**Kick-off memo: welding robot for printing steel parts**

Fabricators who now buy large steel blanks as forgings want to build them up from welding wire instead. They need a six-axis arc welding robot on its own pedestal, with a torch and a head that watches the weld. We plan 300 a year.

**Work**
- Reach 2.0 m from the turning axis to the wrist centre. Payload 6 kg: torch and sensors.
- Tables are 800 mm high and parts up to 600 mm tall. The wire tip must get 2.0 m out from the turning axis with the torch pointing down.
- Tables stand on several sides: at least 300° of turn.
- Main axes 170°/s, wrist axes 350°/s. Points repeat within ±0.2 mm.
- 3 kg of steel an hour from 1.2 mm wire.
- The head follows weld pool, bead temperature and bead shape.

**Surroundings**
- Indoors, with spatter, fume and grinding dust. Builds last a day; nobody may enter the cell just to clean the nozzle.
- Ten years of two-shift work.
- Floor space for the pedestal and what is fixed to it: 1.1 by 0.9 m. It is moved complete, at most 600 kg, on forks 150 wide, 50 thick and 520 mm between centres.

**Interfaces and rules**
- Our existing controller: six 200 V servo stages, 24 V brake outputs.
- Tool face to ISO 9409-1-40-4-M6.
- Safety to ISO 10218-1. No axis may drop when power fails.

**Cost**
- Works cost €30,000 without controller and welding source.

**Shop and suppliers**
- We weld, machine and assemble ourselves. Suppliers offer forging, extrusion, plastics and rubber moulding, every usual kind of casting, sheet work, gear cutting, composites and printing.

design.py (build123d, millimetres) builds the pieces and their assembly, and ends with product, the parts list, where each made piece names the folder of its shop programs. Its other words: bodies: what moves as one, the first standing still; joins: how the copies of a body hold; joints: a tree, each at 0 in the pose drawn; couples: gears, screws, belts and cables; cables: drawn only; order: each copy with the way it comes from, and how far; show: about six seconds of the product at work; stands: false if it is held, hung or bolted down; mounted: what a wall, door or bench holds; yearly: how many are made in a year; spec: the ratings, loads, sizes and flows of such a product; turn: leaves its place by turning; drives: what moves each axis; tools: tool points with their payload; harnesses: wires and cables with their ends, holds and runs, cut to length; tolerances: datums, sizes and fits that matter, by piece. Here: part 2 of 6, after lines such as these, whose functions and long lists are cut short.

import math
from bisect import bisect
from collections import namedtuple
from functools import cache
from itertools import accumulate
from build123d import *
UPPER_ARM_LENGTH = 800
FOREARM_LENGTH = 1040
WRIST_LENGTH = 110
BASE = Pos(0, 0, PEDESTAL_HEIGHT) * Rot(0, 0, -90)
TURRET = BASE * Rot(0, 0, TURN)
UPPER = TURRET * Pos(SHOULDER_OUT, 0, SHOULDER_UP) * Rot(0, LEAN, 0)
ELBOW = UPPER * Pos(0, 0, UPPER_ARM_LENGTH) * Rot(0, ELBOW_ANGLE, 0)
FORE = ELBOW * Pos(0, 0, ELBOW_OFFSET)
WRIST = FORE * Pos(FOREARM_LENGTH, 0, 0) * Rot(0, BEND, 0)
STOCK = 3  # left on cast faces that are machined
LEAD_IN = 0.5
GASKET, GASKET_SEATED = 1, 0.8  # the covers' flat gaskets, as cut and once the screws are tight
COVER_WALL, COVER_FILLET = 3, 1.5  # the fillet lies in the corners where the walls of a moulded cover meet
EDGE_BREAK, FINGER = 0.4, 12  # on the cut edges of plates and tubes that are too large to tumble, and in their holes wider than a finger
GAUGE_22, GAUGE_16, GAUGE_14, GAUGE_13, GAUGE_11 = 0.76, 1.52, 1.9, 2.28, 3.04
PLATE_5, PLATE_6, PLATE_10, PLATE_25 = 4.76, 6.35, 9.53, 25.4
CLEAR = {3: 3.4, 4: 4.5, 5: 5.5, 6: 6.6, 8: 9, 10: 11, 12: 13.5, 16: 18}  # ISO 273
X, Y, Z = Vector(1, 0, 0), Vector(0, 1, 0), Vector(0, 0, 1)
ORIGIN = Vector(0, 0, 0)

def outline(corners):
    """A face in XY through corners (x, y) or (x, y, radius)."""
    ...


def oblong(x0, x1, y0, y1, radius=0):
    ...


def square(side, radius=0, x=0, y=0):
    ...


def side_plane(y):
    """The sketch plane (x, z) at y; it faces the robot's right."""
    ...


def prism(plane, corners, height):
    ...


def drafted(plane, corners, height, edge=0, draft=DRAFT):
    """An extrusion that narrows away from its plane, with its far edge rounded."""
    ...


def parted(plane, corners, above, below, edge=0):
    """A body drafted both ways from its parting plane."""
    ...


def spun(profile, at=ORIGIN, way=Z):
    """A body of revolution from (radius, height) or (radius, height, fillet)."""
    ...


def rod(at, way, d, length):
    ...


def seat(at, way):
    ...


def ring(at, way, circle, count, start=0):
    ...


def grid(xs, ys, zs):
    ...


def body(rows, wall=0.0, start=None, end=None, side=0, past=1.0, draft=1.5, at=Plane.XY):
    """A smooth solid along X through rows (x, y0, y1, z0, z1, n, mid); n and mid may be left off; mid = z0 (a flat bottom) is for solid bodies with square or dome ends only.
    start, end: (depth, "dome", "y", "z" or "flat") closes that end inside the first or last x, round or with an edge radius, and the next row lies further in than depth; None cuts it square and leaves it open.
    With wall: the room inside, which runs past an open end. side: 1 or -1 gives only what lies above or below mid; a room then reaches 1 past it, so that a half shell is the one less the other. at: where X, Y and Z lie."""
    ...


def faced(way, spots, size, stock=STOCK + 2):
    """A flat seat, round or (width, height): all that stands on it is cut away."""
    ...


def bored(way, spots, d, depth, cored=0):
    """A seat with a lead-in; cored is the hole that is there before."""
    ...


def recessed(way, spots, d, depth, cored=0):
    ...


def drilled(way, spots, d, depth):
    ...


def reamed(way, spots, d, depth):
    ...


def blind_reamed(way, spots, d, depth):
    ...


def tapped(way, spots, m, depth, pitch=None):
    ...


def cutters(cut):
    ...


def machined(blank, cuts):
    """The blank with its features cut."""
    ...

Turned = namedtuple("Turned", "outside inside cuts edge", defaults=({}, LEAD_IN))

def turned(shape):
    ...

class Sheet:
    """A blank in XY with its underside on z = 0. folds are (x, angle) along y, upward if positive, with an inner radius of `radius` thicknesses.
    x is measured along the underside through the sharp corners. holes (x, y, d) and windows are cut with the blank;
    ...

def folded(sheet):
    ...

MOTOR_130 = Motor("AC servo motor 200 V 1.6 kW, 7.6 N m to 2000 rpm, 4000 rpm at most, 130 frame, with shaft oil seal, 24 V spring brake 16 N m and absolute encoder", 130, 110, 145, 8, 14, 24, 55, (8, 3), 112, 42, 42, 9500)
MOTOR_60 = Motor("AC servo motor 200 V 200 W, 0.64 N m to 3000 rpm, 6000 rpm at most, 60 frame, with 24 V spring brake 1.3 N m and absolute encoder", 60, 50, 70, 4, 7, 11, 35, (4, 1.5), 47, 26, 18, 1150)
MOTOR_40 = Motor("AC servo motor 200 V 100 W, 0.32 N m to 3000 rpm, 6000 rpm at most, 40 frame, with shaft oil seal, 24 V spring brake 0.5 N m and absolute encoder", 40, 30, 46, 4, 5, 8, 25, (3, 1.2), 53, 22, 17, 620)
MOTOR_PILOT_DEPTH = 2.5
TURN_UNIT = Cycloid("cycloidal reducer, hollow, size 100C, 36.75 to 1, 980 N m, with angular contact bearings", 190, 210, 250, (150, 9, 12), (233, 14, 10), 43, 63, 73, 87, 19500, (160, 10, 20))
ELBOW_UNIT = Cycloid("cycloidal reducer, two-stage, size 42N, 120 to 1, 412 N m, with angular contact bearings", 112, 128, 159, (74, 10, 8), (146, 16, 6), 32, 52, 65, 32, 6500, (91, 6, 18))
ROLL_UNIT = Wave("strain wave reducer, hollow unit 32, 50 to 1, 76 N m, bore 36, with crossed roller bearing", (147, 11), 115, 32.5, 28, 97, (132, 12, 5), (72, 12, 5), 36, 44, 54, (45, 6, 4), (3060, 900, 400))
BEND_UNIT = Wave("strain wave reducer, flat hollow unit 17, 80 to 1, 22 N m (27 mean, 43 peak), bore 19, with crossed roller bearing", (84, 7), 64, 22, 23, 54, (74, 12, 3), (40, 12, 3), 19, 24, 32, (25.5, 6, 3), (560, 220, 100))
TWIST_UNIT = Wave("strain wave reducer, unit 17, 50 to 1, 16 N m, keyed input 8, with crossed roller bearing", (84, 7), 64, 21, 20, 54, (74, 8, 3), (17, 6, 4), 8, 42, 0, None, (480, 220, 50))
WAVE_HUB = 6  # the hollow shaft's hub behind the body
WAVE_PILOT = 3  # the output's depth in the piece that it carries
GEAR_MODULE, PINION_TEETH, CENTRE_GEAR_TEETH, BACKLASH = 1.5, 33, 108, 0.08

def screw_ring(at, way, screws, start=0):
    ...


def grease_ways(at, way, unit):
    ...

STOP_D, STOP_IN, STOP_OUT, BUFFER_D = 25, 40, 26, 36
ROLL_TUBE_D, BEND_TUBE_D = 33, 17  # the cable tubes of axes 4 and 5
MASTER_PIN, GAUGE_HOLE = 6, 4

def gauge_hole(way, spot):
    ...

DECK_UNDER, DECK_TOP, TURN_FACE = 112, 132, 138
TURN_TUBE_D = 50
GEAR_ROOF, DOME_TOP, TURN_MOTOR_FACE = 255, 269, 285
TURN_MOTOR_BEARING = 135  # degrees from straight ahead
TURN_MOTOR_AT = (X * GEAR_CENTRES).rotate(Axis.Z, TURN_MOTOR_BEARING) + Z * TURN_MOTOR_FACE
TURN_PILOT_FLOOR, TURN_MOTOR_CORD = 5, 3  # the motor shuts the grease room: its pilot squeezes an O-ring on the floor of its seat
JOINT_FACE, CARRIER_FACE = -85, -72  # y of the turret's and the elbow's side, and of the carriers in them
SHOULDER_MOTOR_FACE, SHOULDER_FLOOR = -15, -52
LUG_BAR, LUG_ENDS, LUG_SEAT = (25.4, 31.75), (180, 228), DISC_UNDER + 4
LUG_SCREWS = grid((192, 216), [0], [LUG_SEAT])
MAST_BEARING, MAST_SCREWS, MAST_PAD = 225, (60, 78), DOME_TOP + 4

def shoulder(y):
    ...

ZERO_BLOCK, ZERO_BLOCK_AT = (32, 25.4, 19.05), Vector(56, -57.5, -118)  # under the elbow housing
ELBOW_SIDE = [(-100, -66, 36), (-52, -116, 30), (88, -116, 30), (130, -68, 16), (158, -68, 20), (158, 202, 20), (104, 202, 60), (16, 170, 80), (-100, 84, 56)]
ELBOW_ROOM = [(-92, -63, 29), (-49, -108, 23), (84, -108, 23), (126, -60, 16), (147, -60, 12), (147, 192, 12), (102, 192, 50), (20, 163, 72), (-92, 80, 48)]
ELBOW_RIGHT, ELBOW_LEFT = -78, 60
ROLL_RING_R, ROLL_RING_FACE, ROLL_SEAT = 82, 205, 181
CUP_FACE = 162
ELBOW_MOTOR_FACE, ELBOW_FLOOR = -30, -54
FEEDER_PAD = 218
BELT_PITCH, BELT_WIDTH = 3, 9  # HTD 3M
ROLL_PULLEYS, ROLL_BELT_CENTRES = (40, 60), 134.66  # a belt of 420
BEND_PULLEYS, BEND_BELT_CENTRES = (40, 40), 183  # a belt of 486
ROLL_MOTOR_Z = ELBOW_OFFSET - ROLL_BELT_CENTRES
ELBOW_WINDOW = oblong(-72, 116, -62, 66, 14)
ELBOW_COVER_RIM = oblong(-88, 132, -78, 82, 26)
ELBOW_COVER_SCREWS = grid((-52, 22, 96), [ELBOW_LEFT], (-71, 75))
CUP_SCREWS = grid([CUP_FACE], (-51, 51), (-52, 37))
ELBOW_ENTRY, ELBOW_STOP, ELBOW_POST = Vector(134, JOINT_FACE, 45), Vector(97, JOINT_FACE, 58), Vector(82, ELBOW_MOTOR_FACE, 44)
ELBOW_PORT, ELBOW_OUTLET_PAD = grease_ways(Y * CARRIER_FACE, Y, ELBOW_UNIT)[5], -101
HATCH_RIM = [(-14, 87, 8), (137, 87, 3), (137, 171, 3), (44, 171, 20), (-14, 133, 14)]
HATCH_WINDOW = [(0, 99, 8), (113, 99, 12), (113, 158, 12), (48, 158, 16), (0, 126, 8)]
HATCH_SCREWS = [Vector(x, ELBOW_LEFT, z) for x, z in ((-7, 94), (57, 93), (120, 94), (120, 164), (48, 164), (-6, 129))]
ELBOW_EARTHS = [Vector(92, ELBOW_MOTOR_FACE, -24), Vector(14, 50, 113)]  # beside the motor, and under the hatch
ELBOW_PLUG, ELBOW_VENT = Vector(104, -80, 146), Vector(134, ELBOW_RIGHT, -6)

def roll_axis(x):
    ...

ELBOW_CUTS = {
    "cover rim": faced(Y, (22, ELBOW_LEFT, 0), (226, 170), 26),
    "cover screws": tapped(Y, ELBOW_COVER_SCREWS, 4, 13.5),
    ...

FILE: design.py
@cache
def elbow_skin():
    parting, front = side_plane(0), ROLL_RING_FACE + STOCK
    with BuildPart() as skin:
        add(parted(parting, ELBOW_SIDE, -ELBOW_RIGHT, ELBOW_LEFT - 4, 15))
        add(spun([(0, 128), (ROLL_RING_R, 134, 10), (ROLL_RING_R, front), (0, front + 2.5)], roll_axis(0), X))
        add(parted(parting, oblong(136, CUP_FACE + STOCK + 2, -66, 70, 5), 62, 59, 3))  # pad under the cup
        add(parted(parting, oblong(90, 180, 185, FEEDER_PAD + STOCK + 1, 5), 35, 35, 3))
        add([drafted(side_plane(ELBOW_LEFT - 24), rim, -24 - STOCK) for rim in (ELBOW_COVER_RIM, HATCH_RIM)])
        add(drafted(side_plane(0), oblong(ELBOW_OUTLET_PAD - 1.6, -80, ELBOW_PORT.Z - 13, ELBOW_PORT.Z + 13, 4), 75, 2))  # pad for the grease outlet
        add(spun([(0, 60), (86, 60), (82, 88), (0, 88)], ORIGIN, -Y))
        add([spun([(0, -22), (r + 2, -22), (r, STOCK), (0, STOCK)], s, -Y) for s, r in ((ELBOW_ENTRY, 20), (ELBOW_STOP, 20), (ELBOW_PLUG, 11))])
        add([drafted(side_plane(-66), oblong(*rib, 4), 16, 3) for rib in ((-30, 140, 88, 97), (64, 146, -64, -55))])
        add(parted(parting, oblong(ZERO_BLOCK_AT.X - 19, ZERO_BLOCK_AT.X + 19, ZERO_BLOCK_AT.Z - 4, -95, 4), 73, 6))
    return skin.part


@cache
def elbow_room(prints=0):
    """Room for the elbow motor and the roll belt"""
    with BuildPart() as room:
        add(parted(side_plane(0), ELBOW_ROOM, 71, 48, 9))
        add(drafted(side_plane(-75), square(112, 12), -48), mode=Mode.SUBTRACT)
        add(spun([(0, 60), (66, 60, 3), (68, 75), (0, 75)], ORIGIN, -Y), mode=Mode.SUBTRACT)  # collar behind the carrier's seat
        add(spun([(0, -STOP_IN - 9), (21, -STOP_IN - 9, 5), (23, -10), (0, -10)], ELBOW_STOP, -Y), mode=Mode.SUBTRACT)
        add([spun([(0, -45), (11, -45), (9, STOCK), (0, STOCK)], s, Y) for s in (ELBOW_POST, ELBOW_EARTHS[0])], mode=Mode.SUBTRACT)
        add(drafted(side_plane(-75), oblong(-98, -50, ELBOW_PORT.Z - 11, ELBOW_PORT.Z + 11), -22), mode=Mode.SUBTRACT)  # rib round the grease passage
        add(spun([(0, -6), (43, -6), (42, 20, 4), (0, 20)], Y * ELBOW_MOTOR_FACE, -Y))
        add([drafted(side_plane(30), window, -36 - prints) for window in (ELBOW_WINDOW, HATCH_WINDOW)])
        lug = ELBOW_EARTHS[1]
        add(prism(side_plane(lug.Y), oblong(lug.X - 24, lug.X + 8, lug.Z - 22, lug.Z + 8, 7), 15) + spun([(0, 0), (8, 0), (7.5, STOCK), (0, STOCK)], lug, Y), mode=Mode.SUBTRACT)  # lug for the forearm's earth
        end = ROLL_RING_FACE + 8 + prints
        add(spun([(0, 130), (54, 130), (54, ROLL_SEAT + STOCK, 3), (70, ROLL_SEAT + STOCK, 3), (70, end), (0, end + 2)], roll_axis(0), X))
        add(parted(side_plane(0), oblong(132, CUP_FACE + 12 + prints, -53, 24, 4), 28, 28, 3))
    return room.part


def make_elbow_housing():
    return machined(elbow_skin() - elbow_room(), ELBOW_CUTS)


# The carrier's screws bear on a steel ring, which spreads their load on the casting
CARRIER_RING = Sheet(PLATE_5, square(92, 46), [(0, 0, 54), *[(s.X, s.Y, CLEAR[8]) for s in screw_ring(ORIGIN, Z, ELBOW_UNIT.carrier_screws)]])
# The zero block is set on the calibration stand, with the pin in
ZERO_BLOCK_CUTS = {"screws": drilled(Z, [s - ZERO_BLOCK_AT for s in ELBOW_CUTS["block screws"].spots], CLEAR[5], ZERO_BLOCK[2]),
                   "mastering hole": reamed(Y, (0, ZERO_BLOCK[1] / 2, -ZERO_BLOCK[2] / 2), MASTER_PIN, ZERO_BLOCK[1])}


def make_carrier_ring():
    return folded(CARRIER_RING)


def make_zero_block():
    length, width, height = ZERO_BLOCK
    return machined(prism(Plane.XY, oblong(-length / 2, length / 2, -width / 2, width / 2), -height), ZERO_BLOCK_CUTS)


COVER_FLANGE = 3.5
CUP_RIM = oblong(-58, 58, -61, 45, 9)
CUP_ROWS = [(CUP_FACE + 1, -54, 54, -59, 44.6, 2.6), (210, -53, 53, -58, 43.8, 2.6), (242, -48, 48, -54, 43, 2.6), (271, -42, 42, -46, 38, 2.6)]


def screw_holes(spots, u=X, m=4):
    return [(s.dot(u), s.Z, CLEAR[m]) for s in spots]


CUP_GASKET = Sheet(GASKET, CUP_RIM, screw_holes(CUP_SCREWS, Y), [oblong(-50, 50, -55, 41, 36)])
ELBOW_COVER_GASKET = Sheet(GASKET, ELBOW_COVER_RIM, screw_holes(ELBOW_COVER_SCREWS), [ELBOW_WINDOW])
HATCH_EDGE = [(-13, 88, 7), (126, 88, 7), (126, 170, 7), (44, 170, 19), (-13, 132.5, 13)]
HATCH, HATCH_GASKET = Sheet(GAUGE_13, HATCH_EDGE, screw_holes(HATCH_SCREWS)), Sheet(GASKET, HATCH_EDGE, screw_holes(HATCH_SCREWS), [HATCH_WINDOW])


def make_cup_gasket():
    return folded(CUP_GASKET)


def make_elbow_cover_gasket():
    return folded(ELBOW_COVER_GASKET)


def make_belt_hatch():
    return folded(HATCH)


def make_hatch_gasket():
    return folded(HATCH_GASKET)


def make_roll_motor_cup():
    with BuildPart() as cup:
        add(drafted(Plane.YZ.offset(CUP_FACE), CUP_RIM, COVER_FLANGE))
        add(body(CUP_ROWS, end=(14, "flat"), draft=0))
        add(body(CUP_ROWS, COVER_WALL, end=(14, "flat"), past=3, draft=0), mode=Mode.SUBTRACT)
        add([rod(s, X, CLEAR[4], COVER_FLANGE) for s in CUP_SCREWS], mode=Mode.SUBTRACT)
    return cup.part


def blended(one, other, radius):
    """Two bodies as one, with a fillet where they meet."""
    with BuildPart() as both:
        add([one, other])
        fillet(new_edges(one, other, combined=both.part), radius)
    return both.part


def make_elbow_motor_cover():
    face = side_plane(ELBOW_LEFT)
    hood = lambda wall: blended(drafted(face, oblong(-74 + wall, 118 - wall, -64 + wall, 68 - wall, 22 - wall), wall - 52, 10 - wall, 4),
                                spun([(0, 0), (48 - wall, 0), (44 - wall, 79 - wall, 8 - wall), (0, 79 - wall)], Y * ELBOW_LEFT, Y), COVER_FILLET + wall)
    with BuildPart() as cover:
        add(blended(drafted(face, ELBOW_COVER_RIM, -COVER_FLANGE), hood(0), COVER_FILLET))
        add(hood(COVER_WALL), mode=Mode.SUBTRACT)
        add([rod(s, Y, CLEAR[4], COVER_FLANGE) for s in ELBOW_COVER_SCREWS], mode=Mode.SUBTRACT)
    return cover.part


# ---- Forearm tube, along z from the elbow
ROLL_OUTPUT = ROLL_SEAT + ROLL_UNIT.face
TUBE_ROOT, TUBE_END = 224, 712
TUBE_ROOT_FLANGE, TUBE_END_FLANGE = (152, 20), (124, 12)
TUBE_ROOT_SCREWS, TUBE_END_SCREWS = (137, 8, 6), (111, 8, 5)
TUBE_ROOT_PILOT, TUBE_END_PILOT = 116, 90
HEAD_GROOVE = (62, TUBE_ROOT + TUBE_ROOT_FLANGE[1], 8)  # radius, start and width: it takes the heads of the root screws
TUBE_OUTSIDE = [(74, sum(HEAD_GROOVE[1:])), (54.5, 330, 200), (51, 500, 2000), (48.5, TUBE_END - 12)]
TUBE_INSIDE = [(55, TUBE_ROOT + 20), (48.5, 320, 500), (45, 500, 2000), (42.7, TUBE_END - 28, 60), (41, TUBE_END - 12)]  # an even wall of 6, which thickens into each flange
# A diamond pin clocks each of the tube's joints about its pilot, so that the roll axis' mastering holds out to the wrist
TUBE_DOWEL, TUBE_DOWEL_SHANK, TUBE_DOWEL_LENGTH, TUBE_DOWEL_IN = 5, 6, 16, 9
DIAMOND_PRESS, DIAMOND_PLAY, DIAMOND_LAND = 0.02, 0.03, 1.2
ROOT_DOWEL, END_DOWEL = Vector(0, TUBE_ROOT_SCREWS[0] / 2, TUBE_ROOT), Vector(0, TUBE_END_SCREWS[0] / 2, TUBE_END)
TUBE_CUTS = {
    "root dowel": blind_reamed(-Z, ROOT_DOWEL, TUBE_DOWEL, 9),
    "end dowel": reamed(Z, END_DOWEL, TUBE_DOWEL, TUBE_END_FLANGE[1]),
    "root screws": drilled(-Z, screw_ring(Z * TUBE_ROOT, Z, TUBE_ROOT_SCREWS, 22.5), CLEAR[6], TUBE_ROOT_FLANGE[1]),
    "flutes": drilled(Z, screw_ring(Z * (TUBE_OUTSIDE[0][1] + 52), Z, TUBE_ROOT_SCREWS, 22.5), 12, 52),
    "end screws": drilled(Z, screw_ring(Z * TUBE_END, Z, TUBE_END_SCREWS, 22.5), CLEAR[5], TUBE_END_FLANGE[1]),
}
TUBE_PILOTS = {"root pilot": bored(-Z, Z * TUBE_ROOT, TUBE_ROOT_PILOT, 5), "end pilot": bored(Z, Z * TUBE_END, TUBE_END_PILOT, 6)}


def make_forearm_tube():
    (root, _), (end, end_t), (floor, back, width) = TUBE_ROOT_FLANGE, TUBE_END_FLANGE, HEAD_GROOVE
    with BuildPart() as tube:
        with BuildSketch(Plane.XZ):
            add(outline([(TUBE_INSIDE[0][0], TUBE_ROOT), (root / 2, TUBE_ROOT), (root / 2, back), (floor, back), (floor, back + width), *TUBE_OUTSIDE,
                         (end / 2, TUBE_END - end_t), (end / 2, TUBE_END), (TUBE_INSIDE[-1][0], TUBE_END), *TUBE_INSIDE[::-1]]))
        revolve(axis=Axis.Z)
        rims = [(root, TUBE_ROOT), (root, back), (2 * TUBE_OUTSIDE[0][0], back + width), (end, TUBE_END - end_t), (end, TUBE_END)]
        chamfer(tube.edges().filter_by(GeomType.CIRCLE).filter_by(lambda rim: (round(2 * rim.radius), round(rim.arc_center.Z)) in rims), EDGE_BREAK)
    return machined(tube.part, {**TUBE_PILOTS, **TUBE_CUTS})


# ---- Wrist housing: a bulb for the bend motor, and a cheek on the right that carries axis 5
CHEEK_INNER, CHEEK_OUTER = -48, -80
BEND_OUTPUT = -36
BEND_SEAT = BEND_OUTPUT - BEND_UNIT.face
BEND_MOTOR_X = FOREARM_LENGTH - BEND_BELT_CENTRES
BARREL_R = 50
WRIST_SIDE = [(795, -52, 22), (1090, -51, BARREL_R), (1090, 44, 46), (975, 70, 120), (795, 56, 24), (793.5, 0, 60)]
BULB_ROWS = [(TUBE_END + 8, -56, 56, -54, 56, 2.1, 0), (755, -66, 54, -53, 58, 2.6, 0), (800, -76, 49, -51, 61, 3.6, 0), (865, -76, 41, -50, 65, 4, 0),
             (910, -75, 18, -48, 65, 4, 0), (942, -74, -24, -45, 61, 3.6, 0), (968, -72, -54, -40, 54, 3, 0)]
BULB_ROOM = [(TUBE_END + 22, -41, 41, -41, 41, 2, 0), (760, -56, 45, -45, 50, 2.6, 0), (800, -68, 42, -44, 54, 3.6, 0), (865, -69, 35, -43, 58, 4, 0), (912, -68, 10.5, -41, 57, 4, 0)]
WRIST_WINDOW = oblong(818, 885, -25, 46, 8)
BELT_COVER_SCREWS = [Vector(x, CHEEK_OUTER, z) for x, z in ((808, -39), (808, 43), (955, -43), (955, 59), (1081, -2))]
BEND_PLATE_SCREWS = grid((BEND_MOTOR_X - 14, BEND_MOTOR_X + 36), [CHEEK_OUTER], [-33]) + [Vector(BEND_MOTOR_X + 36, CHEEK_OUTER, 0)]
WRIST_POSTS = grid((910, 992), [CHEEK_OUTER], [45])
WRIST_EARTHS = [Vector(896, CHEEK_OUTER, 53), Vector(937, CHEEK_OUTER, 48)]
HANGER_SCREWS = grid((752, 782), [-12], [-56])
SADDLE_SCREWS = grid((815, 875), [-24], [74])


def bend_axis(y):
    return Vector(FOREARM_LENGTH, y, 0)


WRIST_HOUSING_CUTS = {
    "cover face": faced(-Y, (942, CHEEK_OUTER, 9), (310, 134), 7),
    "cover screws": tapped(-Y, BELT_COVER_SCREWS, 4, 9),
    "motor plate screws": tapped(-Y, BEND_PLATE_SCREWS, 4, 9),
    "tie posts": tapped(-Y, WRIST_POSTS, 5, 10),
    "inner face": faced(Y, (1031, CHEEK_INNER, 9), (134, 140), 7),  # its rear step stops the wrist at 139 degrees each way
    "flange recess": recessed(Y, bend_axis(CHEEK_INNER), BEND_UNIT.flange[0] + 2, CHEEK_INNER - BEND_SEAT),
    "bend unit seat": bored(Y, bend_axis(BEND_SEAT), BEND_UNIT.body, BEND_SEAT - CHEEK_OUTER + 0.3),
    "bend unit screws": tapped(Y, screw_ring(bend_axis(BEND_SEAT), Y, BEND_UNIT.case_screws), 3, 7),
    "flange face": faced(-X, X * TUBE_END, 132, 7),
    "pilot": bored(-X, X * TUBE_END, TUBE_END_PILOT, 6, 76),
    "flange screws": tapped(-X, screw_ring(X * TUBE_END, X, TUBE_END_SCREWS, 22.5), 5, 10),
    "dowels": blind_reamed(-X, (TUBE_END, 0, END_DOWEL.Y), TUBE_DOWEL_SHANK, TUBE_DOWEL_IN + 0.5),
    "earth screws": tapped(-Y, WRIST_EARTHS, 4, 8),
    "hanger screws": tapped(-Z, HANGER_SCREWS, 5, 14),
    "saddle screws": tapped(Z, SADDLE_SCREWS, 5, 11.5),
    "gauge hole": gauge_hole(-Z, bend_axis(-66) - Z * 51.3),
}


@cache
def wrist_housing_skin():
    back = TUBE_END - STOCK
    slab = parted(Plane.XY, oblong(780, 1110, CHEEK_OUTER - STOCK - 2, CHEEK_INNER + STOCK + 2), 80, 80)
    with BuildPart() as skin:
        add(body(BULB_ROWS))
        add(prism(side_plane(-30), WRIST_SIDE, 70) & slab)
        flange = spun([(0, back - 4), (62, back - 4), (62, TUBE_END + 18, 4), (48, TUBE_END + 26), (0, TUBE_END + 26)], ORIGIN, X)
        add(flange & parted(Plane.XY, oblong(back - 2, TUBE_END + 40, -80, 80), 80, 80))
        add(drafted(Plane.XY.offset(-40), oblong(741, 793, -24, 0, 10), -16))
        add(drafted(Plane.XY.offset(46), oblong(762, 930, -38, -10, 12), 28))  # ridge for the hose saddle
    return skin.part


@cache
def wrist_housing_room(prints=0):
    back = TUBE_END - 7 - prints
    with BuildPart() as room:
        add(body(BULB_ROOM, end=(10, "flat")))
        add(spun([(0, back - 1.5), (39, back), (39, 765), (0, 765)], ORIGIN, X))
        add(prism(side_plane(-40), WRIST_WINDOW, 48 + prints))
    return room.part


def make_wrist_housing():
    return machined(wrist_housing_skin() - wrist_housing_room(), WRIST_HOUSING_CUTS)


BELT_COVER_DEPTH, BELT_COVER_CROWN = 32, 46
BELT_COVER_ROOM = [(798, -49, 19), (1087, -48, 47), (1087, 41.5, 43), (975, 67, 117), (798, 53.2, 21)]


def screw_wells(spots, way, wall=0):
    """Drafted wells for the heads of M4 screws; with a wall, the bosses round them."""
    floor = 0 if wall else COVER_FLANGE
    return [spun([(0, floor), (4.2 + wall, floor), (5 + wall, floor + 45), (0, floor + 45)], spot, way) for spot in spots]


# Its gasket follows the rim, and goes round each screw's boss
BELT_COVER_GASKET = Sheet(GASKET, WRIST_SIDE, screw_holes(BELT_COVER_SCREWS),
                          [[(799.5, -31, 2), (815, -31, 4), (815, -46.5, 2), (947, -46.5, 2), (947, -35, 4), (963, -35, 4), (963, -46.5, 2), (1075, -46, 45), (1084, -10, 1), (1073, -10, 4), (1073, 6, 4), (1085, 6, 1),
                            (1085, 40, 40), (985, 62, 40), (963, 62.5, 2), (963, 52, 4), (947, 52, 4), (947, 62.5, 2), (815, 52.5, 2), (815, 36, 4), (799.5, 36, 2)]])


def make_belt_cover_gasket():
    return folded(BELT_COVER_GASKET)


def make_belt_cover():
    face = side_plane(CHEEK_OUTER)
    crown = lambda wall: spun([(0, 10), (43 - wall, 10), (42 - wall, 30 - wall / 2, 4), (33 - wall / 2, BELT_COVER_CROWN - wall, 8), (0, BELT_COVER_CROWN - wall)], bend_axis(CHEEK_OUTER) - X * 6, -Y)
    with BuildPart() as cover:
        add(blended(drafted(face, WRIST_SIDE, BELT_COVER_DEPTH, 12, 3), crown(0), COVER_FILLET))
        room = drafted(face, BELT_COVER_ROOM, BELT_COVER_DEPTH - COVER_WALL, 9, 3) + crown(COVER_WALL)
        add(room.cut(*screw_wells(BELT_COVER_SCREWS, -Y, COVER_WALL)), mode=Mode.SUBTRACT)
        add([rod(s, -Y, CLEAR[4], COVER_FLANGE) for s in BELT_COVER_SCREWS], mode=Mode.SUBTRACT)
        add(screw_wells(BELT_COVER_SCREWS, -Y), mode=Mode.SUBTRACT)
    return cover.part


# ---- Wrist body: a tower for the twist motor over a round collar
TOWER_TOP, TOWER_SIDE = -40, 39
COLLAR_R, COLLAR_FROM, COLLAR_END = 46.5, 56, 90
TOOL_FLANGE_THICK = 14
TWIST_SEAT = WRIST_LENGTH - TOOL_FLANGE_THICK - TWIST_UNIT.face
TWIST_MOTOR_FACE = 46
CAP_SCREWS = grid([TOWER_TOP], (-31, 31), (-32, 32))
LID_CIRCLE = 58
TOWER_EARTH = Vector(TOWER_TOP, 0, -32)  # in the top of a rib
WRIST_BODY_CUTS = {
    "collar face": faced(X, X * COLLAR_END, 100),
    "flange recess": recessed(X, X * COLLAR_END, TWIST_UNIT.flange[0] + 1, COLLAR_END - TWIST_SEAT),
    "twist unit seat": bored(X, X * TWIST_SEAT, TWIST_UNIT.body, 22),
    "motor pilot": bored(X, X * (TWIST_SEAT - 22), MOTOR_40.pilot, 12),
    "twist unit screws": tapped(X, screw_ring(X * TWIST_SEAT, X, TWIST_UNIT.case_screws), 3, 7),
    "motor screws": tapped(X, ring(X * (TWIST_SEAT - 22), X, MOTOR_40.circle, 4, 45), 4, 10),
    "top face": faced(-X, X * TOWER_TOP, (100, 100)),
    "motor face": faced(-X, X * TWIST_MOTOR_FACE, (52, 46)),
    "earth screw": tapped(-X, TOWER_EARTH, 4, 8),
    "cap screws": tapped(-X, CAP_SCREWS, 4, 9),
    "bend side": faced(-Y, (2, -TOWER_SIDE, 0), (100, 100), 7),
    "output seat": bored(-Y, Y * -TOWER_SIDE, BEND_UNIT.output, WAVE_PILOT),
    "cable tube seat": bored(-Y, Y * BEND_OUTPUT, BEND_TUBE_D, 7),
    "output screws": drilled(-Y, screw_ring(Y * BEND_OUTPUT, Y, BEND_UNIT.output_screws), CLEAR[3], 10),
    "lid side": faced(Y, (2, TOWER_SIDE, 0), (100, 100), 7),
    "hand hole": recessed(Y, Y * TOWER_SIDE, 48, TOWER_SIDE + 31),
    "lid screws": tapped(Y, ring(Y * TOWER_SIDE, Y, LID_CIRCLE, 4, 45), 3, 10),
    "gauge hole": gauge_hole(-Z, (50, 0, -43)),
}


@cache
def wrist_body_skin():
    end = COLLAR_END + STOCK
    with BuildPart() as skin:
        add(parted(Plane.YZ.offset(COLLAR_FROM), oblong(-44, 44, -43, 43, 15), 10, COLLAR_FROM - TOWER_TOP + STOCK, 2))
        add(spun([(0, COLLAR_FROM), (COLLAR_R + 0.5, COLLAR_FROM), (COLLAR_R - 0.4, end), (0, end)], ORIGIN, X))
        add(spun([(0, 58), (27, 58, 4), (29, end), (0, end)], ORIGIN, X), mode=Mode.SUBTRACT)
    return skin.part


@cache
def wrist_body_room(prints=0):
    room = drafted(Plane.YZ.offset(TOWER_TOP - STOCK), oblong(-30, 34, -35, 35, 20), TWIST_MOTOR_FACE - TOWER_TOP, 3)
    return room - spun([(0, -5), (5.8, -5), (7.8, 90), (0, 90)], TOWER_EARTH, X)


def make_wrist_body():
    return machined(wrist_body_skin() - wrist_body_room(), WRIST_BODY_CUTS)


CAP_RIM = oblong(-TOWER_SIDE, TOWER_SIDE, -40.5, 40.5, 11)
WRIST_CAP_GASKET = Sheet(GASKET, CAP_RIM, screw_holes(CAP_SCREWS, Y), [oblong(-34, 34, -36.5, 36.5, 26)])


def make_wrist_cap_gasket():
    return folded(WRIST_CAP_GASKET)


def make_wrist_cap():
    top = Plane.YZ.offset(TOWER_TOP)
    with BuildPart() as cap:
        add(drafted(top, CAP_RIM, -16, 7, 2))
        room = drafted(top, oblong(COVER_WALL - TOWER_SIDE, TOWER_SIDE - COVER_WALL, -37.5, 37.5, 8), COVER_WALL - 16, 4, 2)
        add(room.cut(*screw_wells(CAP_SCREWS, -X, COVER_WALL)), mode=Mode.SUBTRACT)
        add([rod(s, -X, CLEAR[4], COVER_FLANGE) for s in CAP_SCREWS], mode=Mode.SUBTRACT)
        add(screw_wells(CAP_SCREWS, -X), mode=Mode.SUBTRACT)
    return cap.part


# ---- Servo motors
UP = (Align.CENTER, Align.CENTER, Align.MIN)
PILOT_PLAY = 0.04
RUNNING_PLAY = 0.06


def motor_levels(motor):
    return list(accumulate((motor.flange, motor.winding, motor.brake, motor.encoder)))


def motor_frame(motor):
    """An octagon whose diagonal sides clear the heads of the four screws."""
    half, corner = motor.face / 2, motor.circle / 2 - 0.8 * motor.screw - 1.2
    short = corner * math.sqrt(2) - half
    return [(*tuple(Vector(half, y).rotate(Axis.Z, turn))[:2], motor.face / 30) for turn in (0, 90, 180, 270) for y in (-short, short)]


def motor_sockets(motor):
    """Mouths of the power and the encoder socket; both look toward the shaft."""
    out, apart = {130: (14, 15), 100: (8, 12)}.get(motor.face, (5, 6.5))
    return [Vector(motor.face / 2 + out, y, motor_levels(motor)[1]) for y in (apart, -apart)]


def keyed_bore(motor, z0, z1):
    width, height = motor.key
    return [rod(Z * z0, Z, motor.shaft, z1 - z0), prism(Plane.XY.offset(z0), oblong(0, motor.shaft / 2 + height + 0.3, -width / 2, width / 2), z1 - z0)]


@cache
def make_motor_flange(motor):
    with BuildPart() as flange:
        with BuildSketch():
            RectangleRounded(motor.face, motor.face, motor.face / 14)
            with PolarLocations(motor.circle / 2, 4, 45):
                Circle(CLEAR[motor.screw] / 2, mode=Mode.SUBTRACT)
        extrude(amount=motor.flange)
        add(rod(ORIGIN, -Z, motor.pilot - PILOT_PLAY, MOTOR_PILOT_DEPTH))
        chamfer(flange.edges().sort_by(Axis.Z)[0], LEAD_IN)
        Hole((motor.shaft + RUNNING_PLAY) / 2)
    return flange.part

@cache
def make_motor_stator(motor):
    with BuildPart() as stator:
        with BuildSketch(Plane.XY.offset(motor.flange)):
            add(outline(motor_frame(motor)))
            Circle(0.28 * motor.face + 0.5, mode=Mode.SUBTRACT)
            with PolarLocations(motor.face / 2, 4), GridLocations(1, 0.3 * motor.face, 1, 2):
                Rectangle(motor.face / 14, motor.face / 24, mode=Mode.SUBTRACT)
        extrude(amount=motor.winding)
    return stator.part


@cache
def make_motor_rotor(motor):
    (_, _, brake_end, _), (width, height) = motor_levels(motor), motor.key
    with BuildPart() as rotor:
        add(rod(-Z * motor.shaft_length, Z, motor.shaft - 0.01, motor.shaft_length + brake_end + 4))
        add(rod(Z * (motor.flange + 0.2), Z, motor.shaft + 5, motor.winding - 0.4))
        add(rod(Z * (motor.flange + 0.15 * motor.winding), Z, 0.56 * motor.face, 0.7 * motor.winding))
        add(prism(Plane.XY.offset(1 - motor.shaft_length), oblong(0, motor.shaft / 2 + height, 0.01 - width / 2, width / 2 - 0.01), 0.72 * motor.shaft_length))  # key, DIN 6885
    return rotor.part


@cache
def make_motor_brake(motor):
    start, (mouth, _) = motor_levels(motor)[1], motor_sockets(motor)
    out = mouth.X - motor.face / 2
    with BuildPart() as brake:
        with BuildSketch(Plane.XY.offset(start)):
            add(outline(motor_frame(motor)))
            add(outline(oblong(motor.face / 4, mouth.X + out, -mouth.Y - out - 1, mouth.Y + out + 1, out / 2)))
            Circle((motor.shaft + RUNNING_PLAY) / 2, mode=Mode.SUBTRACT)
        extrude(amount=motor.brake)
    return brake.part


@cache
def make_motor_encoder(motor):
    r = {130: 50, 100: 38}.get(motor.face, 0.44 * motor.face)
    with BuildPart() as encoder:
        with Locations(Z * motor_levels(motor)[2]):
            Cone(r, 0.92 * r, motor.encoder, align=UP)
            fillet(encoder.faces().sort_by(Axis.Z)[-1].edges(), r / 5)
            Cylinder(motor.shaft / 2 + 1, 5, align=UP, mode=Mode.SUBTRACT)
    return encoder.part


# ---- Cycloidal reducers with their seals
O_RING_CORD, GROOVE_DEPTH, GROOVE_WIDTH, GROOVE_AT = 2, 1.5, 2.8, 4.5
SEALS = {"Turn": (50, 72, 8), "Shoulder": (40, 62, 7), "Elbow": (30, 47, 7)}  # DIN 3760: shaft, bore, width


CASE_LID = 3


def grooved(r, z):
    return [(r, z - GROOVE_WIDTH / 2), (r - GROOVE_DEPTH, z - GROOVE_WIDTH / 2), (r - GROOVE_DEPTH, z + GROOVE_WIDTH / 2), (r, z + GROOVE_WIDTH / 2)]


def carrier_threads(unit):
    return tapped(-Z, screw_ring(ORIGIN, Z, unit.carrier_screws), unit.carrier_screws[2], 2 * unit.carrier_screws[2])


def make_cycloid_carrier(unit):
    r, core, top = (unit.carrier - PILOT_PLAY) / 2, unit.carrier / 2 - 6, unit.height - CASE_LID - 4
    return machined(spun([(unit.bore / 2, 0), (r - 1, 0), (r, 1), *grooved(r, GROOVE_AT), (r, 16), (core, 16), (core, top), (unit.bore / 2, top)]),
                    {"screws": carrier_threads(unit), "grease ways": drilled(-Z, grease_ways(ORIGIN, Z, unit), unit.ways[1], top)})


def make_cycloid_case(unit):
    r, core, rim = (unit.body - PILOT_PLAY) / 2, unit.carrier / 2 - 6 + RUNNING_PLAY / 2, unit.flange / 2
    eye = (SLEEVE_D + 0.02) / 2 if unit is TURN_UNIT else 6
    case = spun([(core, 16.1), (r, 16.1), (r, unit.flange_from), (rim, unit.flange_from), (rim, unit.seat), (r, unit.seat), *grooved(r, unit.seat + GROOVE_AT),
                 (r, unit.height - 1), (r - 1, unit.height), (eye, unit.height), (eye, unit.height - CASE_LID), (core, unit.height - CASE_LID)])
    return machined(case, {"screws": drilled(Z, screw_ring(Z * unit.seat, Z, unit.case_screws), CLEAR[unit.case_screws[2]], unit.seat - unit.flange_from),
                           "grease ways": drilled(Z, ring(Z * unit.height, Z, 0.7 * unit.carrier, 4), 16, CASE_LID)})


INPUT_COLLAR, SET_SCREW_AT = 9, 18  # from the motor's face


def input_set_screw(unit):
    return tapped(X, (unit.bore / 2 - 1, 0, -SET_SCREW_AT), 5, 5)


def make_input_gear(unit, motor, reach):
    """Sold with its reducer, and drawn about the motor's face, which lies `reach` outside the carrier."""
    sleeve, end = unit.bore / 2 - 1, -motor.shaft_length - 5
    with BuildPart() as gear:
        add(spun([(0, -INPUT_COLLAR), (sleeve, -INPUT_COLLAR), (sleeve, end + 2), (sleeve - 1, end), (10, end), (10, -reach - 45), (13, -reach - 45), (13, -reach - 61), (0, -reach - 61)]))
        add(keyed_bore(motor, -motor.shaft_length, 0), mode=Mode.SUBTRACT)
    return machined(gear.part, {"set screw": input_set_screw(unit)})


SLEEVE_D, SLEEVE_BORE, SLEEVE_TOP, SLEEVE_SCREWS = 86, 58, 93, (72, 6, 5)
SLEEVE_THREADS = tapped(Z, screw_ring(Z * SLEEVE_TOP, Z, SLEEVE_SCREWS), 5, 12)


def make_turn_input_sleeve():
    d, under, above = SLEEVE_D - PILOT_PLAY, TURN_UNIT.height - CASE_LID - 0.1, TURN_UNIT.height + 0.1
    steps = [(d, 20, under - 3), (d + 10, under - 3, under), (d, under, above), (d + 10, above, above + 3), (d, above + 3, SLEEVE_TOP)]
    return turned(Turned(steps, [(SLEEVE_BORE, 20, SLEEVE_TOP)], {"screws": SLEEVE_THREADS}))


def make_o_ring(seat_d):
    with BuildPart() as o_ring:
        Torus(seat_d / 2 - GROOVE_DEPTH + O_RING_CORD / 2, O_RING_CORD / 2)
    return o_ring.part


def make_turn_motor_o_ring():
    with BuildPart() as o_ring:
        Torus((MOTOR_130.pilot - TURN_MOTOR_CORD) / 2, TURN_MOTOR_CORD / 2)
    return o_ring.part


def make_shaft_seal(shaft, bore, width):
    """DIN 3760 form A; the lip's steep side looks up."""
    r, room = shaft / 2, (bore - shaft) / 2
    case = [(0.93, 0), (1, 0.1), (1, 0.9), (0.93, 1), (0.76, 1), (0.72, 0.28)]
    lip = [(0.3, 0.28), (0.36, 0.88), (0.23, 0.95), (0, 0.72), (0.205, 0.28), (0.22, 0)]
    with BuildPart() as seal:
        with BuildSketch(Plane.XZ):
            Polygon(*[(r + a * room, b * width) for a, b in case], *[(r + a * width, b * width) for a, b in lip], align=None)
        revolve(axis=Axis.Z)
    return seal.part


# ---- Spur stage of axis 1
GEAR_FACE = 18
CENTRE_GEAR = Turned([(GEAR_MODULE * (CENTRE_GEAR_TEETH + 2), -3, GEAR_FACE - 3)], [(SLEEVE_D, -3, 0), (SLEEVE_BORE, 0, GEAR_FACE - 3)],
                     {"screws": drilled(Z, screw_ring(Z * (GEAR_FACE - 3), Z, SLEEVE_SCREWS), CLEAR[5], GEAR_FACE - 3)})
PINION_END, PINION_HUB_D = -58, 44  # about the motor's face
PINION = Turned([(GEAR_MODULE * (PINION_TEETH + 2), PINION_END, PINION_END + GEAR_FACE + 2), (PINION_HUB_D, PINION_END + GEAR_FACE + 2, -12)], [(MOTOR_130.shaft, PINION_END, -12)],
                {"set screw": tapped(X, (PINION_HUB_D / 2, 0, -SET_SCREW_AT), 5, 12)})


def tooth_gaps(teeth, z0, z1):
    """What the hob takes: involute flanks of 20 degrees, with a tooth on +x."""
    pitch = GEAR_MODULE * teeth / 2
    base, root, tip = pitch * math.cos(math.radians(20)), pitch - 1.25 * GEAR_MODULE, pitch + GEAR_MODULE + 0.2
    involute = lambda r: math.tan(math.acos(min(base / r, 1))) - math.acos(min(base / r, 1))
    half = lambda r: (math.pi * GEAR_MODULE / 2 + BACKLASH) / (2 * pitch) - involute(pitch) + involute(r)
    left, right = [[Vector(r * math.cos(half(r)), side * r * math.sin(half(r)), z0) for r in (root, pitch, tip)] for side in (1, -1)]
    gap = Face(Wire([Edge.make_three_point_arc(*left), Edge.make_line(left[2], right[2]), Edge.make_three_point_arc(*right[::-1]), Edge.make_line(right[0], left[0])]))
    return [Rot(0, 0, 360 * (k + 0.5) / teeth) * Solid.extrude(gap, Z * (z1 - z0)) for k in range(teeth)]


def make_centre_gear():
    with BuildPart() as gear:
        add(turned(CENTRE_GEAR))
        add(tooth_gaps(CENTRE_GEAR_TEETH, *CENTRE_GEAR.outside[0][1:]), mode=Mode.SUBTRACT)
    return gear.part


def make_turn_pinion():
    with BuildPart() as pinion:
        add(turned(PINION))
        add([*tooth_gaps(PINION_TEETH, *PINION.outside[0][1:]), keyed_bore(MOTOR_130, PINION_END, 0)[1]], mode=Mode.SUBTRACT)
    return pinion.part


# ---- Strain wave units
def output_threads(unit):
    return tapped(Z, screw_ring(Z * unit.face, Z, unit.output_screws), unit.output_screws[2], 2 * unit.output_screws[2] + 3)


def hub_end(unit):
    return -unit.depth - WAVE_HUB


def hub_threads(unit):
    return tapped(-Z, screw_ring(Z * hub_end(unit), Z, unit.hub_screws), unit.hub_screws[2], WAVE_HUB - 0.4)


def make_wave_housing(unit):
    r, (rim, thick), top = (unit.body - PILOT_PLAY) / 2, unit.flange, unit.face - WAVE_PILOT - 1
    race, shaft = (unit.output + RUNNING_PLAY) / 2, (unit.shaft + RUNNING_PLAY) / 2
    case = spun([(shaft, -unit.depth), (r - 1, -unit.depth), (r, 1 - unit.depth), (r, 0), (rim / 2, 0), (rim / 2, thick), (r, thick), (r, top), (race, top), (race, 2), (shaft, 2)])
    return machined(case, {"screws": drilled(Z, screw_ring(Z * thick, Z, unit.case_screws), CLEAR[unit.case_screws[2]], thick)})


def make_wave_output(unit):
    return turned(Turned([(unit.output - PILOT_PLAY, 2.1, unit.face)], [(unit.shaft + 0.9, 2.1, unit.face)] if unit.hub else [], {"screws": output_threads(unit)}))


# The wave generator of axis 6 goes on its motor's keyed shaft from the front, and an end screw draws it against the shaft's end; the unit is then pushed over it
GENERATOR_HUB, GENERATOR_CAM, GENERATOR_WEB, GENERATOR_COLLAR = (20, 5), 8, 3, 3.5  # the hub's diameter and its length behind the case; the widths of the cam, the web and the collar round the screw
SHAFT_END = TWIST_MOTOR_FACE + MOTOR_40.shaft_length - TWIST_SEAT
SHAFT_THREAD = tapped(-Z, -Z * MOTOR_40.shaft_length, 3, 7)


def make_wave_input(unit):
    if unit.hub:
        low, neck, top = hub_end(unit), -unit.depth - 0.4, unit.face - 1
        return turned(Turned([(unit.hub, low, neck), (unit.shaft, neck, top)], [(unit.bore, low, top)], {"screws": hub_threads(unit)}, 0.3))
    with BuildPart() as generator:
        (hub, behind), cam, front = GENERATOR_HUB, 0.5 - unit.depth, SHAFT_END + GENERATOR_WEB
        back = -unit.depth - behind
        add(turned(Turned([(hub, back, cam), (unit.shaft, cam, cam + GENERATOR_CAM), (hub, cam + GENERATOR_CAM, front + GENERATOR_COLLAR)], [])))
        add([*keyed_bore(MOTOR_40, back, SHAFT_END), rod(Z * SHAFT_END, Z, CLEAR[3], GENERATOR_WEB), rod(Z * front, Z, 7, GENERATOR_COLLAR)], mode=Mode.SUBTRACT)
    return generator.part


def make_twist_rotor():
    return machined(make_motor_rotor(MOTOR_40), {"end screw": SHAFT_THREAD})


# ---- Belt stages
PULLEY_WIDTH, PULLEY_HUB, PITCH_LINE, BELT_BACK, BELT_TOOTH = 12, 7, 0.381, 0.8, 1.1


def pitch_radius(teeth):
    return teeth * BELT_PITCH / (2 * math.pi)


def belt_point(teeth, centres, s, h):
    """The point s along the belt, clockwise from the top of the first pulley, and h outside its pitch line."""
    r1, r2 = map(pitch_radius, teeth)
    a = math.asin((r1 - r2) / centres)
    run, wrap = centres * math.cos(a), r2 * (math.pi - 2 * a)
    if s < run:
        return (r1 + h) * math.sin(a) + s * math.cos(a), (r1 + h) * math.cos(a) - s * math.sin(a)
    if s < run + wrap:
        t = math.pi / 2 - a - (s - run) / r2
        return centres + (r2 + h) * math.cos(t), (r2 + h) * math.sin(t)
    if (s := s - run - wrap) < run:
        return centres + (r2 + h) * math.sin(a) - s * math.cos(a), -(r2 + h) * math.cos(a) - s * math.sin(a)
    t = a - math.pi / 2 - (s - run) / r1
    return (r1 + h) * math.cos(t), (r1 + h) * math.sin(t)


def belt_teeth(teeth, centres):
    return round(2 * centres / BELT_PITCH + sum(teeth) / 2)


def groove_phase(teeth, centres, which):
    """The bearing of a belt tooth that lies on that pulley."""
    tooth = (min, max)[which](belt_point(teeth, centres, (k + 0.5) * BELT_PITCH, 0) for k in range(belt_teeth(teeth, centres)))
    return math.degrees(math.atan2(tooth[1], tooth[0] - which * centres))


def make_belt(teeth, centres):
    form = [(-0.9, 0), (-0.5, BELT_TOOTH), (0.5, BELT_TOOTH), (0.9, 0)]
    inside = [belt_point(teeth, centres, (k + 0.5) * BELT_PITCH + u, -PITCH_LINE - depth) for k in range(belt_teeth(teeth, centres)) for u, depth in form]
    r1, r2 = [pitch_radius(n) + BELT_BACK for n in teeth]
    a = math.asin((r1 - r2) / centres)
    (x1, y1), (x2, y2) = (r1 * math.sin(a), r1 * math.cos(a)), (centres + r2 * math.sin(a), r2 * math.cos(a))
    with BuildPart() as belt:
        with BuildLine() as back:
            Line((x1, y1), (x2, y2))
            ThreePointArc((x2, y2), (centres + r2, 0), (x2, -y2))
            Line((x2, -y2), (x1, -y1))
            ThreePointArc((x1, -y1), (-r1, 0), (x1, y1))
        extrude(Face(back.wire(), [Wire.make_polygon(inside)]), amount=BELT_WIDTH, dir=Z)
    return belt.part


def pulley_rim(teeth, phase):
    r = pitch_radius(teeth) - PITCH_LINE
    form = [(r, -1.05), (r - 1.3, -0.7), (r - 1.3, 0.7), (r, 1.05)]
    corners = [tuple((X * radius).rotate(Axis.Z, phase + 360 * k / teeth + math.degrees(u / r)))[:2] for k in range(teeth) for radius, u in form]
    return prism(Plane.XY, corners, PULLEY_WIDTH).fuse(rod(ORIGIN, Z, 2 * r + 5, 1), rod(Z * PULLEY_WIDTH, -Z, 2 * r + 5, 1))


PULLEY_SET_SCREW = tapped(X, (12, 0, PULLEY_WIDTH + PULLEY_HUB / 2), 4, 7)


def make_motor_pulley(motor, teeth, phase):
    with BuildPart() as pulley:
        add([pulley_rim(teeth, phase), rod(Z * PULLEY_WIDTH, Z, 24, PULLEY_HUB)])
        add([*keyed_bore(motor, 0, PULLEY_WIDTH + PULLEY_HUB), *cutters(PULLEY_SET_SCREW)], mode=Mode.SUBTRACT)
    return pulley.part


PULLEY_PILOT = 3


def make_unit_pulley(unit, teeth, phase, side):
    """A collar on its upper (1) or lower (-1) side centres it on the hollow shaft's hub."""
    top, start = Z * PULLEY_WIDTH, PULLEY_WIDTH if side > 0 else -PULLEY_PILOT
    collar = spun(oblong((unit.hub + 0.02) / 2, unit.hub / 2 + PULLEY_PILOT, start, start + PULLEY_PILOT))
    return machined(pulley_rim(teeth, phase) + collar, {"bore": drilled(Z, top, unit.bore, PULLEY_WIDTH), "screws": drilled(Z, screw_ring(top, Z, unit.hub_screws), CLEAR[unit.hub_screws[2]], PULLEY_WIDTH)})


def slot(x, y, length, width):
    return oblong(x - length / 2, x + length / 2, y - width / 2, y + width / 2, min(length, width) / 2)


def motor_taps(motor):
    return [(s.X, s.Y, motor.screw) for s in ring(ORIGIN, Z, motor.circle, 4, 45)]


# The motor plates slide in their slots to tension the belts. The wiring runs through both loops; a pair of plugs beside each belt lets it be changed
TENSION_SLOT = (8, 4.8)
ROLL_MOTOR_PLATE = Sheet(PLATE_5, [(-44, -19, 3), (-30, -30, 3), (30, -30, 3), (44, -19, 3), (44, 19, 3), (30, 30, 3), (-30, 30, 3), (-44, 19, 3)], [(0, 0, MOTOR_60.pilot + 0.3)],
                         [slot(s.Y, s.Z - ROLL_MOTOR_Z, *TENSION_SLOT[::-1]) for s in ELBOW_CUTS["motor plate screws"].spots], taps=motor_taps(MOTOR_60))
BULB_POST = Vector(828, CHEEK_OUTER, 35)
BEND_MOTOR_PLATE = Sheet(PLATE_5, [(-22, -39, 3), (44, -39, 3), (44, 22, 3), (-10, 22, 3), (-28, 42, 3), (-39, 42, 3), (-39, 30, 3), (-22, 14, 3)], [(0, 0, MOTOR_40.pilot + 0.3)],
                         [slot(s.X - BEND_MOTOR_X, s.Z, *TENSION_SLOT) for s in BEND_PLATE_SCREWS], taps=[*motor_taps(MOTOR_40), (BULB_POST.X - BEND_MOTOR_X, BULB_POST.Z, 5)])


def make_roll_motor_plate():
    return folded(ROLL_MOTOR_PLATE)


def make_bend_motor_plate():
    return folded(BEND_MOTOR_PLATE)


# ---- Flanges, and the tubes that keep the wires off the turning shafts
ROLL_FLANGE_END = TUBE_ROOT + 4
ROLL_FLANGE = Turned([(TUBE_ROOT_FLANGE[0], ROLL_OUTPUT - WAVE_PILOT, TUBE_ROOT), (TUBE_ROOT_PILOT - PILOT_PLAY, TUBE_ROOT, ROLL_FLANGE_END)],
                     [(ROLL_UNIT.output, ROLL_OUTPUT - WAVE_PILOT, ROLL_OUTPUT), (ROLL_TUBE_D, ROLL_OUTPUT, ROLL_FLANGE_END)],
                     {"output screws": drilled(Z, screw_ring(Z * ROLL_FLANGE_END, Z, ROLL_UNIT.output_screws), CLEAR[5], ROLL_FLANGE_END - ROLL_OUTPUT),
                      "tube screws": tapped(Z, TUBE_CUTS["root screws"].spots, 6, 20),
                      "dowels": blind_reamed(Z, ROOT_DOWEL, TUBE_DOWEL_SHANK, TUBE_DOWEL_IN + 0.5),
                      "gauge hole": gauge_hole(X, (TUBE_ROOT_FLANGE[0] / 2, 0, TUBE_ROOT - 9))})
CENTRING_RING = Turned([(TUBE_END_PILOT - PILOT_PLAY, -5.8, 5.8)], [(80, -5.8, 5.8)])
TURN_TUBE_BORE, TURN_TUBE_TOP = 44, DOME_TOP + 3
TURN_TUBE = Turned([(TURN_TUBE_D + 0.08, DECK_UNDER, TURN_FACE), (TURN_TUBE_D, TURN_FACE, TURN_TUBE_TOP)], [(TURN_TUBE_BORE, DECK_UNDER, TURN_TUBE_TOP)], edge=1)
# Its liner stands out at both ends, and is flared there
TURN_LINER = Turned([(TURN_TUBE_BORE - 0.3, DECK_UNDER - 8, TURN_TUBE_TOP - 26), (TURN_TUBE_BORE + 0.09, TURN_TUBE_TOP - 26, TURN_TUBE_TOP), (54, TURN_TUBE_TOP, TURN_TUBE_TOP + 8)],
                    [(40, DECK_UNDER - 8, DECK_UNDER, 37), (37, DECK_UNDER, TURN_TUBE_TOP), (37, TURN_TUBE_TOP, TURN_TUBE_TOP + 8, 45)])
# The mast is a closed steel tube over axis 1. A split gland in its cap holds the harness, and all that lies below takes the twist, shut off from spatter and dust
MAST_D, MAST_WALL, MAST_TOP, MAST_FOOT_R = 63.5, 1.588, 545, 35
MAST_TUBE_Z = (MAST_PAD + PLATE_6, MAST_TOP - PLATE_6)
MAST_FOOT = Sheet(PLATE_6, [(-MAST_FOOT_R, -MAST_FOOT_R, MAST_FOOT_R), (22, -MAST_FOOT_R, 30), (58, -13, 12), (88, -13, 5), (88, 13, 5), (58, 13, 12), (22, MAST_FOOT_R, 30), (-MAST_FOOT_R, MAST_FOOT_R, MAST_FOOT_R)],
                  [(0, 0, 58)], drills=[(r, 0, CLEAR[6]) for r in MAST_SCREWS])
MAST_CAP, MAST_CAP_CUTS = Sheet(PLATE_6, square(66, 33), [(0, 0, 29.5)]), {"gland": tapped(Z, Z * PLATE_6, 32, PLATE_6 + 3, 1.5)}
MAST_SEAL = (58, 70, MAST_PAD - DOME_TOP + 1.8)  # a foam ring between foot and dome: bore, outside, free height


def barbed(d, start, seat_from, seat_to):
    """A plastic tube's free length, its barb and its press seat."""
    free, barb, back = d - 0.4, d + 0.7, seat_from - 0.2
    return [(free, start, back - 4), (free, back - 4, back - 1, barb), (barb, back - 1, back), (d + 0.09, back, seat_to)]


ROLL_TUBE = Turned([*barbed(ROLL_TUBE_D, 122, ROLL_OUTPUT, ROLL_FLANGE_END), (40, ROLL_FLANGE_END, ROLL_FLANGE_END + 4)], [(26.5, 122, ROLL_FLANGE_END + 4)])
BEND_TUBE = Turned([*barbed(BEND_TUBE_D, -106, BEND_OUTPUT, -31), (21, -31, -29)], [(13.5, -106, -29)], edge=0.4)
TOOL_CIRCLE, TOOL_PILOT, TOOL_DOWEL = 40, 25, 6  # ISO 9409-1-40-4-M6
TOOL_RIM, TOOL_STEP = 50, TOOL_FLANGE_THICK - 7  # a tool may centre on the rim; the gauge hole lies behind the step
TOOL_FLANGE = Turned([(62, -WAVE_PILOT, TOOL_STEP), (TOOL_RIM, TOOL_STEP, TOOL_FLANGE_THICK)], [(TWIST_UNIT.output, -WAVE_PILOT, 0), (9, 0, 4), (TOOL_PILOT, 4, TOOL_FLANGE_THICK)],
                     {"output screws": drilled(-Z, screw_ring(ORIGIN, Z, TWIST_UNIT.output_screws), CLEAR[4], 4),
                      "tool screws": tapped(Z, ring(Z * TOOL_FLANGE_THICK, Z, TOOL_CIRCLE, 4, 45), 6, TOOL_FLANGE_THICK + 2),
                      "dowel": reamed(Z, (0, TOOL_CIRCLE / 2, TOOL_FLANGE_THICK), TOOL_DOWEL, TOOL_FLANGE_THICK),
                      "gauge hole": gauge_hole(-Y, (0, -31, TOOL_STEP - 3))})
WRIST_LID = Sheet(GAUGE_14, square(54, 7), [(s.X, s.Z, CLEAR[3]) for s in WRIST_BODY_CUTS["lid screws"].spots])
WRIST_LID_GASKET = Sheet(GASKET, WRIST_LID.corners, [*WRIST_LID.holes, (0, 0, 47)])
LUG_HEADS = 10.5
LUG_CUTS = {"screws": drilled(-Z, [s - Z * LUG_BAR[1] for s in LUG_SCREWS], CLEAR[10], LUG_BAR[1]), "heads": recessed(-Z, [s - Z * LUG_BAR[1] for s in LUG_SCREWS], 17.5, LUG_HEADS)}


def make_roll_flange():
    return turned(ROLL_FLANGE)


def make_centring_ring():
    return turned(CENTRING_RING)


def make_turn_cable_tube():
    return turned(TURN_TUBE)


def make_roll_cable_tube():
    return turned(ROLL_TUBE)


def make_bend_cable_tube():
    return turned(BEND_TUBE)


def make_tool_flange():
    return turned(TOOL_FLANGE)


def make_wrist_lid():
    return folded(WRIST_LID)


def make_wrist_lid_gasket():
    return folded(WRIST_LID_GASKET)


def make_tie_mount():
    """A bridge for a cable tie, bonded to the twist motor"""
    with BuildPart() as mount:
        Box(12, 10, 4, align=UP)
        with Locations(Z):
            Box(12, 4, 1.6, align=UP, mode=Mode.SUBTRACT)
    return mount.part


def make_stop_lug():
    return machined(prism(Plane.XY.offset(LUG_SEAT), oblong(*LUG_ENDS, -LUG_BAR[0] / 2, LUG_BAR[0] / 2), -LUG_BAR[1]), LUG_CUTS)


def make_turn_tube_liner():
    return turned(TURN_LINER)


def make_cable_mast():
    with BuildPart() as tube:
        Cylinder(MAST_D / 2, MAST_TUBE_Z[1] - MAST_TUBE_Z[0], align=UP)
        Hole(MAST_D / 2 - MAST_WALL)
    return tube.part


def make_mast_foot():
    return folded(MAST_FOOT)


def make_mast_cap():
    return machined(folded(MAST_CAP), MAST_CAP_CUTS)


def make_mast_seal():
    bore, d, height = MAST_SEAL
    with BuildPart() as seal:
        Cylinder(d / 2, height, align=UP)
        Hole(bore / 2)
    return seal.part


# ---- Where the drive units lie
TURN_UNIT_AT = TURRET * Pos(0, 0, TURN_FACE)
TURN_CARRIER_AT = BASE * Pos(0, 0, TURN_FACE)
TURN_SLEEVE_AT = TURN_UNIT_AT * Rot(0, 0, TURN_MOTOR_BEARING - 90 / CENTRE_GEAR_TEETH)
TURN_MOTOR = TURRET * Pos(TURN_MOTOR_AT) * Rot(0, 0, TURN_MOTOR_BEARING + 90)
SHOULDER_CARRIER_AT = TURRET * seat(shoulder(CARRIER_FACE), -Y)
SHOULDER_CASE_AT = UPPER * seat(Y * CARRIER_FACE, -Y)
SHOULDER_MOTOR = TURRET * seat(shoulder(SHOULDER_MOTOR_FACE), Y) * Rot(0, 0, 180)
ELBOW_CARRIER_AT = ELBOW * seat(Y * CARRIER_FACE, -Y)
ELBOW_CASE_AT = UPPER * seat(Vector(0, CARRIER_FACE, UPPER_ARM_LENGTH), -Y)
ELBOW_MOTOR = ELBOW * seat(Y * ELBOW_MOTOR_FACE, Y)
ROLL_UNIT_AT = ELBOW * seat(roll_axis(ROLL_SEAT), X)
ROLL_MOTOR = ELBOW * seat(Vector(CUP_FACE + PLATE_5, 0, ROLL_MOTOR_Z), X) * Rot(0, 0, -90)
ROLL_UNIT_PULLEY = ROLL_UNIT_AT * Pos(0, 0, hub_end(ROLL_UNIT) - PULLEY_WIDTH)
ROLL_MOTOR_PULLEY = ROLL_UNIT_PULLEY * Pos(0, -ROLL_BELT_CENTRES, 0) * Rot(0, 0, -90)
BEND_UNIT_AT = FORE * seat(bend_axis(BEND_SEAT), Y)
BEND_OUTPUT_AT = WRIST * seat(Y * BEND_SEAT, Y)
BEND_MOTOR = FORE * seat(Vector(BEND_MOTOR_X, CHEEK_OUTER, 0), Y) * Rot(0, 0, 180)
BEND_UNIT_PULLEY = FORE * seat(bend_axis(BEND_SEAT + hub_end(BEND_UNIT)), -Y)
BEND_MOTOR_PULLEY = BEND_UNIT_PULLEY * Pos(-BEND_BELT_CENTRES, 0, 0) * Rot(0, 0, 180)
ON_PULLEY = Pos(0, 0, (PULLEY_WIDTH - BELT_WIDTH) / 2) * Rot(0, 0, 180)
TWIST_UNIT_AT = WRIST * seat(X * TWIST_SEAT, X)
TWIST_MOTOR = WRIST * seat(X * TWIST_MOTOR_FACE, -X)
TIE_MOUNT_AT = WRIST * Pos(16, 0, MOTOR_40.face / 2)
ALONG_FOREARM = FORE * seat(ORIGIN, X)


def block(x, y, z, radius, cuts={}):
    """A bought unit's plain body: (from, to) along each axis, with its upright edges rounded."""
    return machined(prism(Plane.XY.offset(z[0]), oblong(*x, *y, radius), z[1] - z[0]), cuts)


def clearance_holes(cut, x=0, y=0):
    return [(s.X + x, s.Y + y, CLEAR[cut.size]) for s in cut.spots]
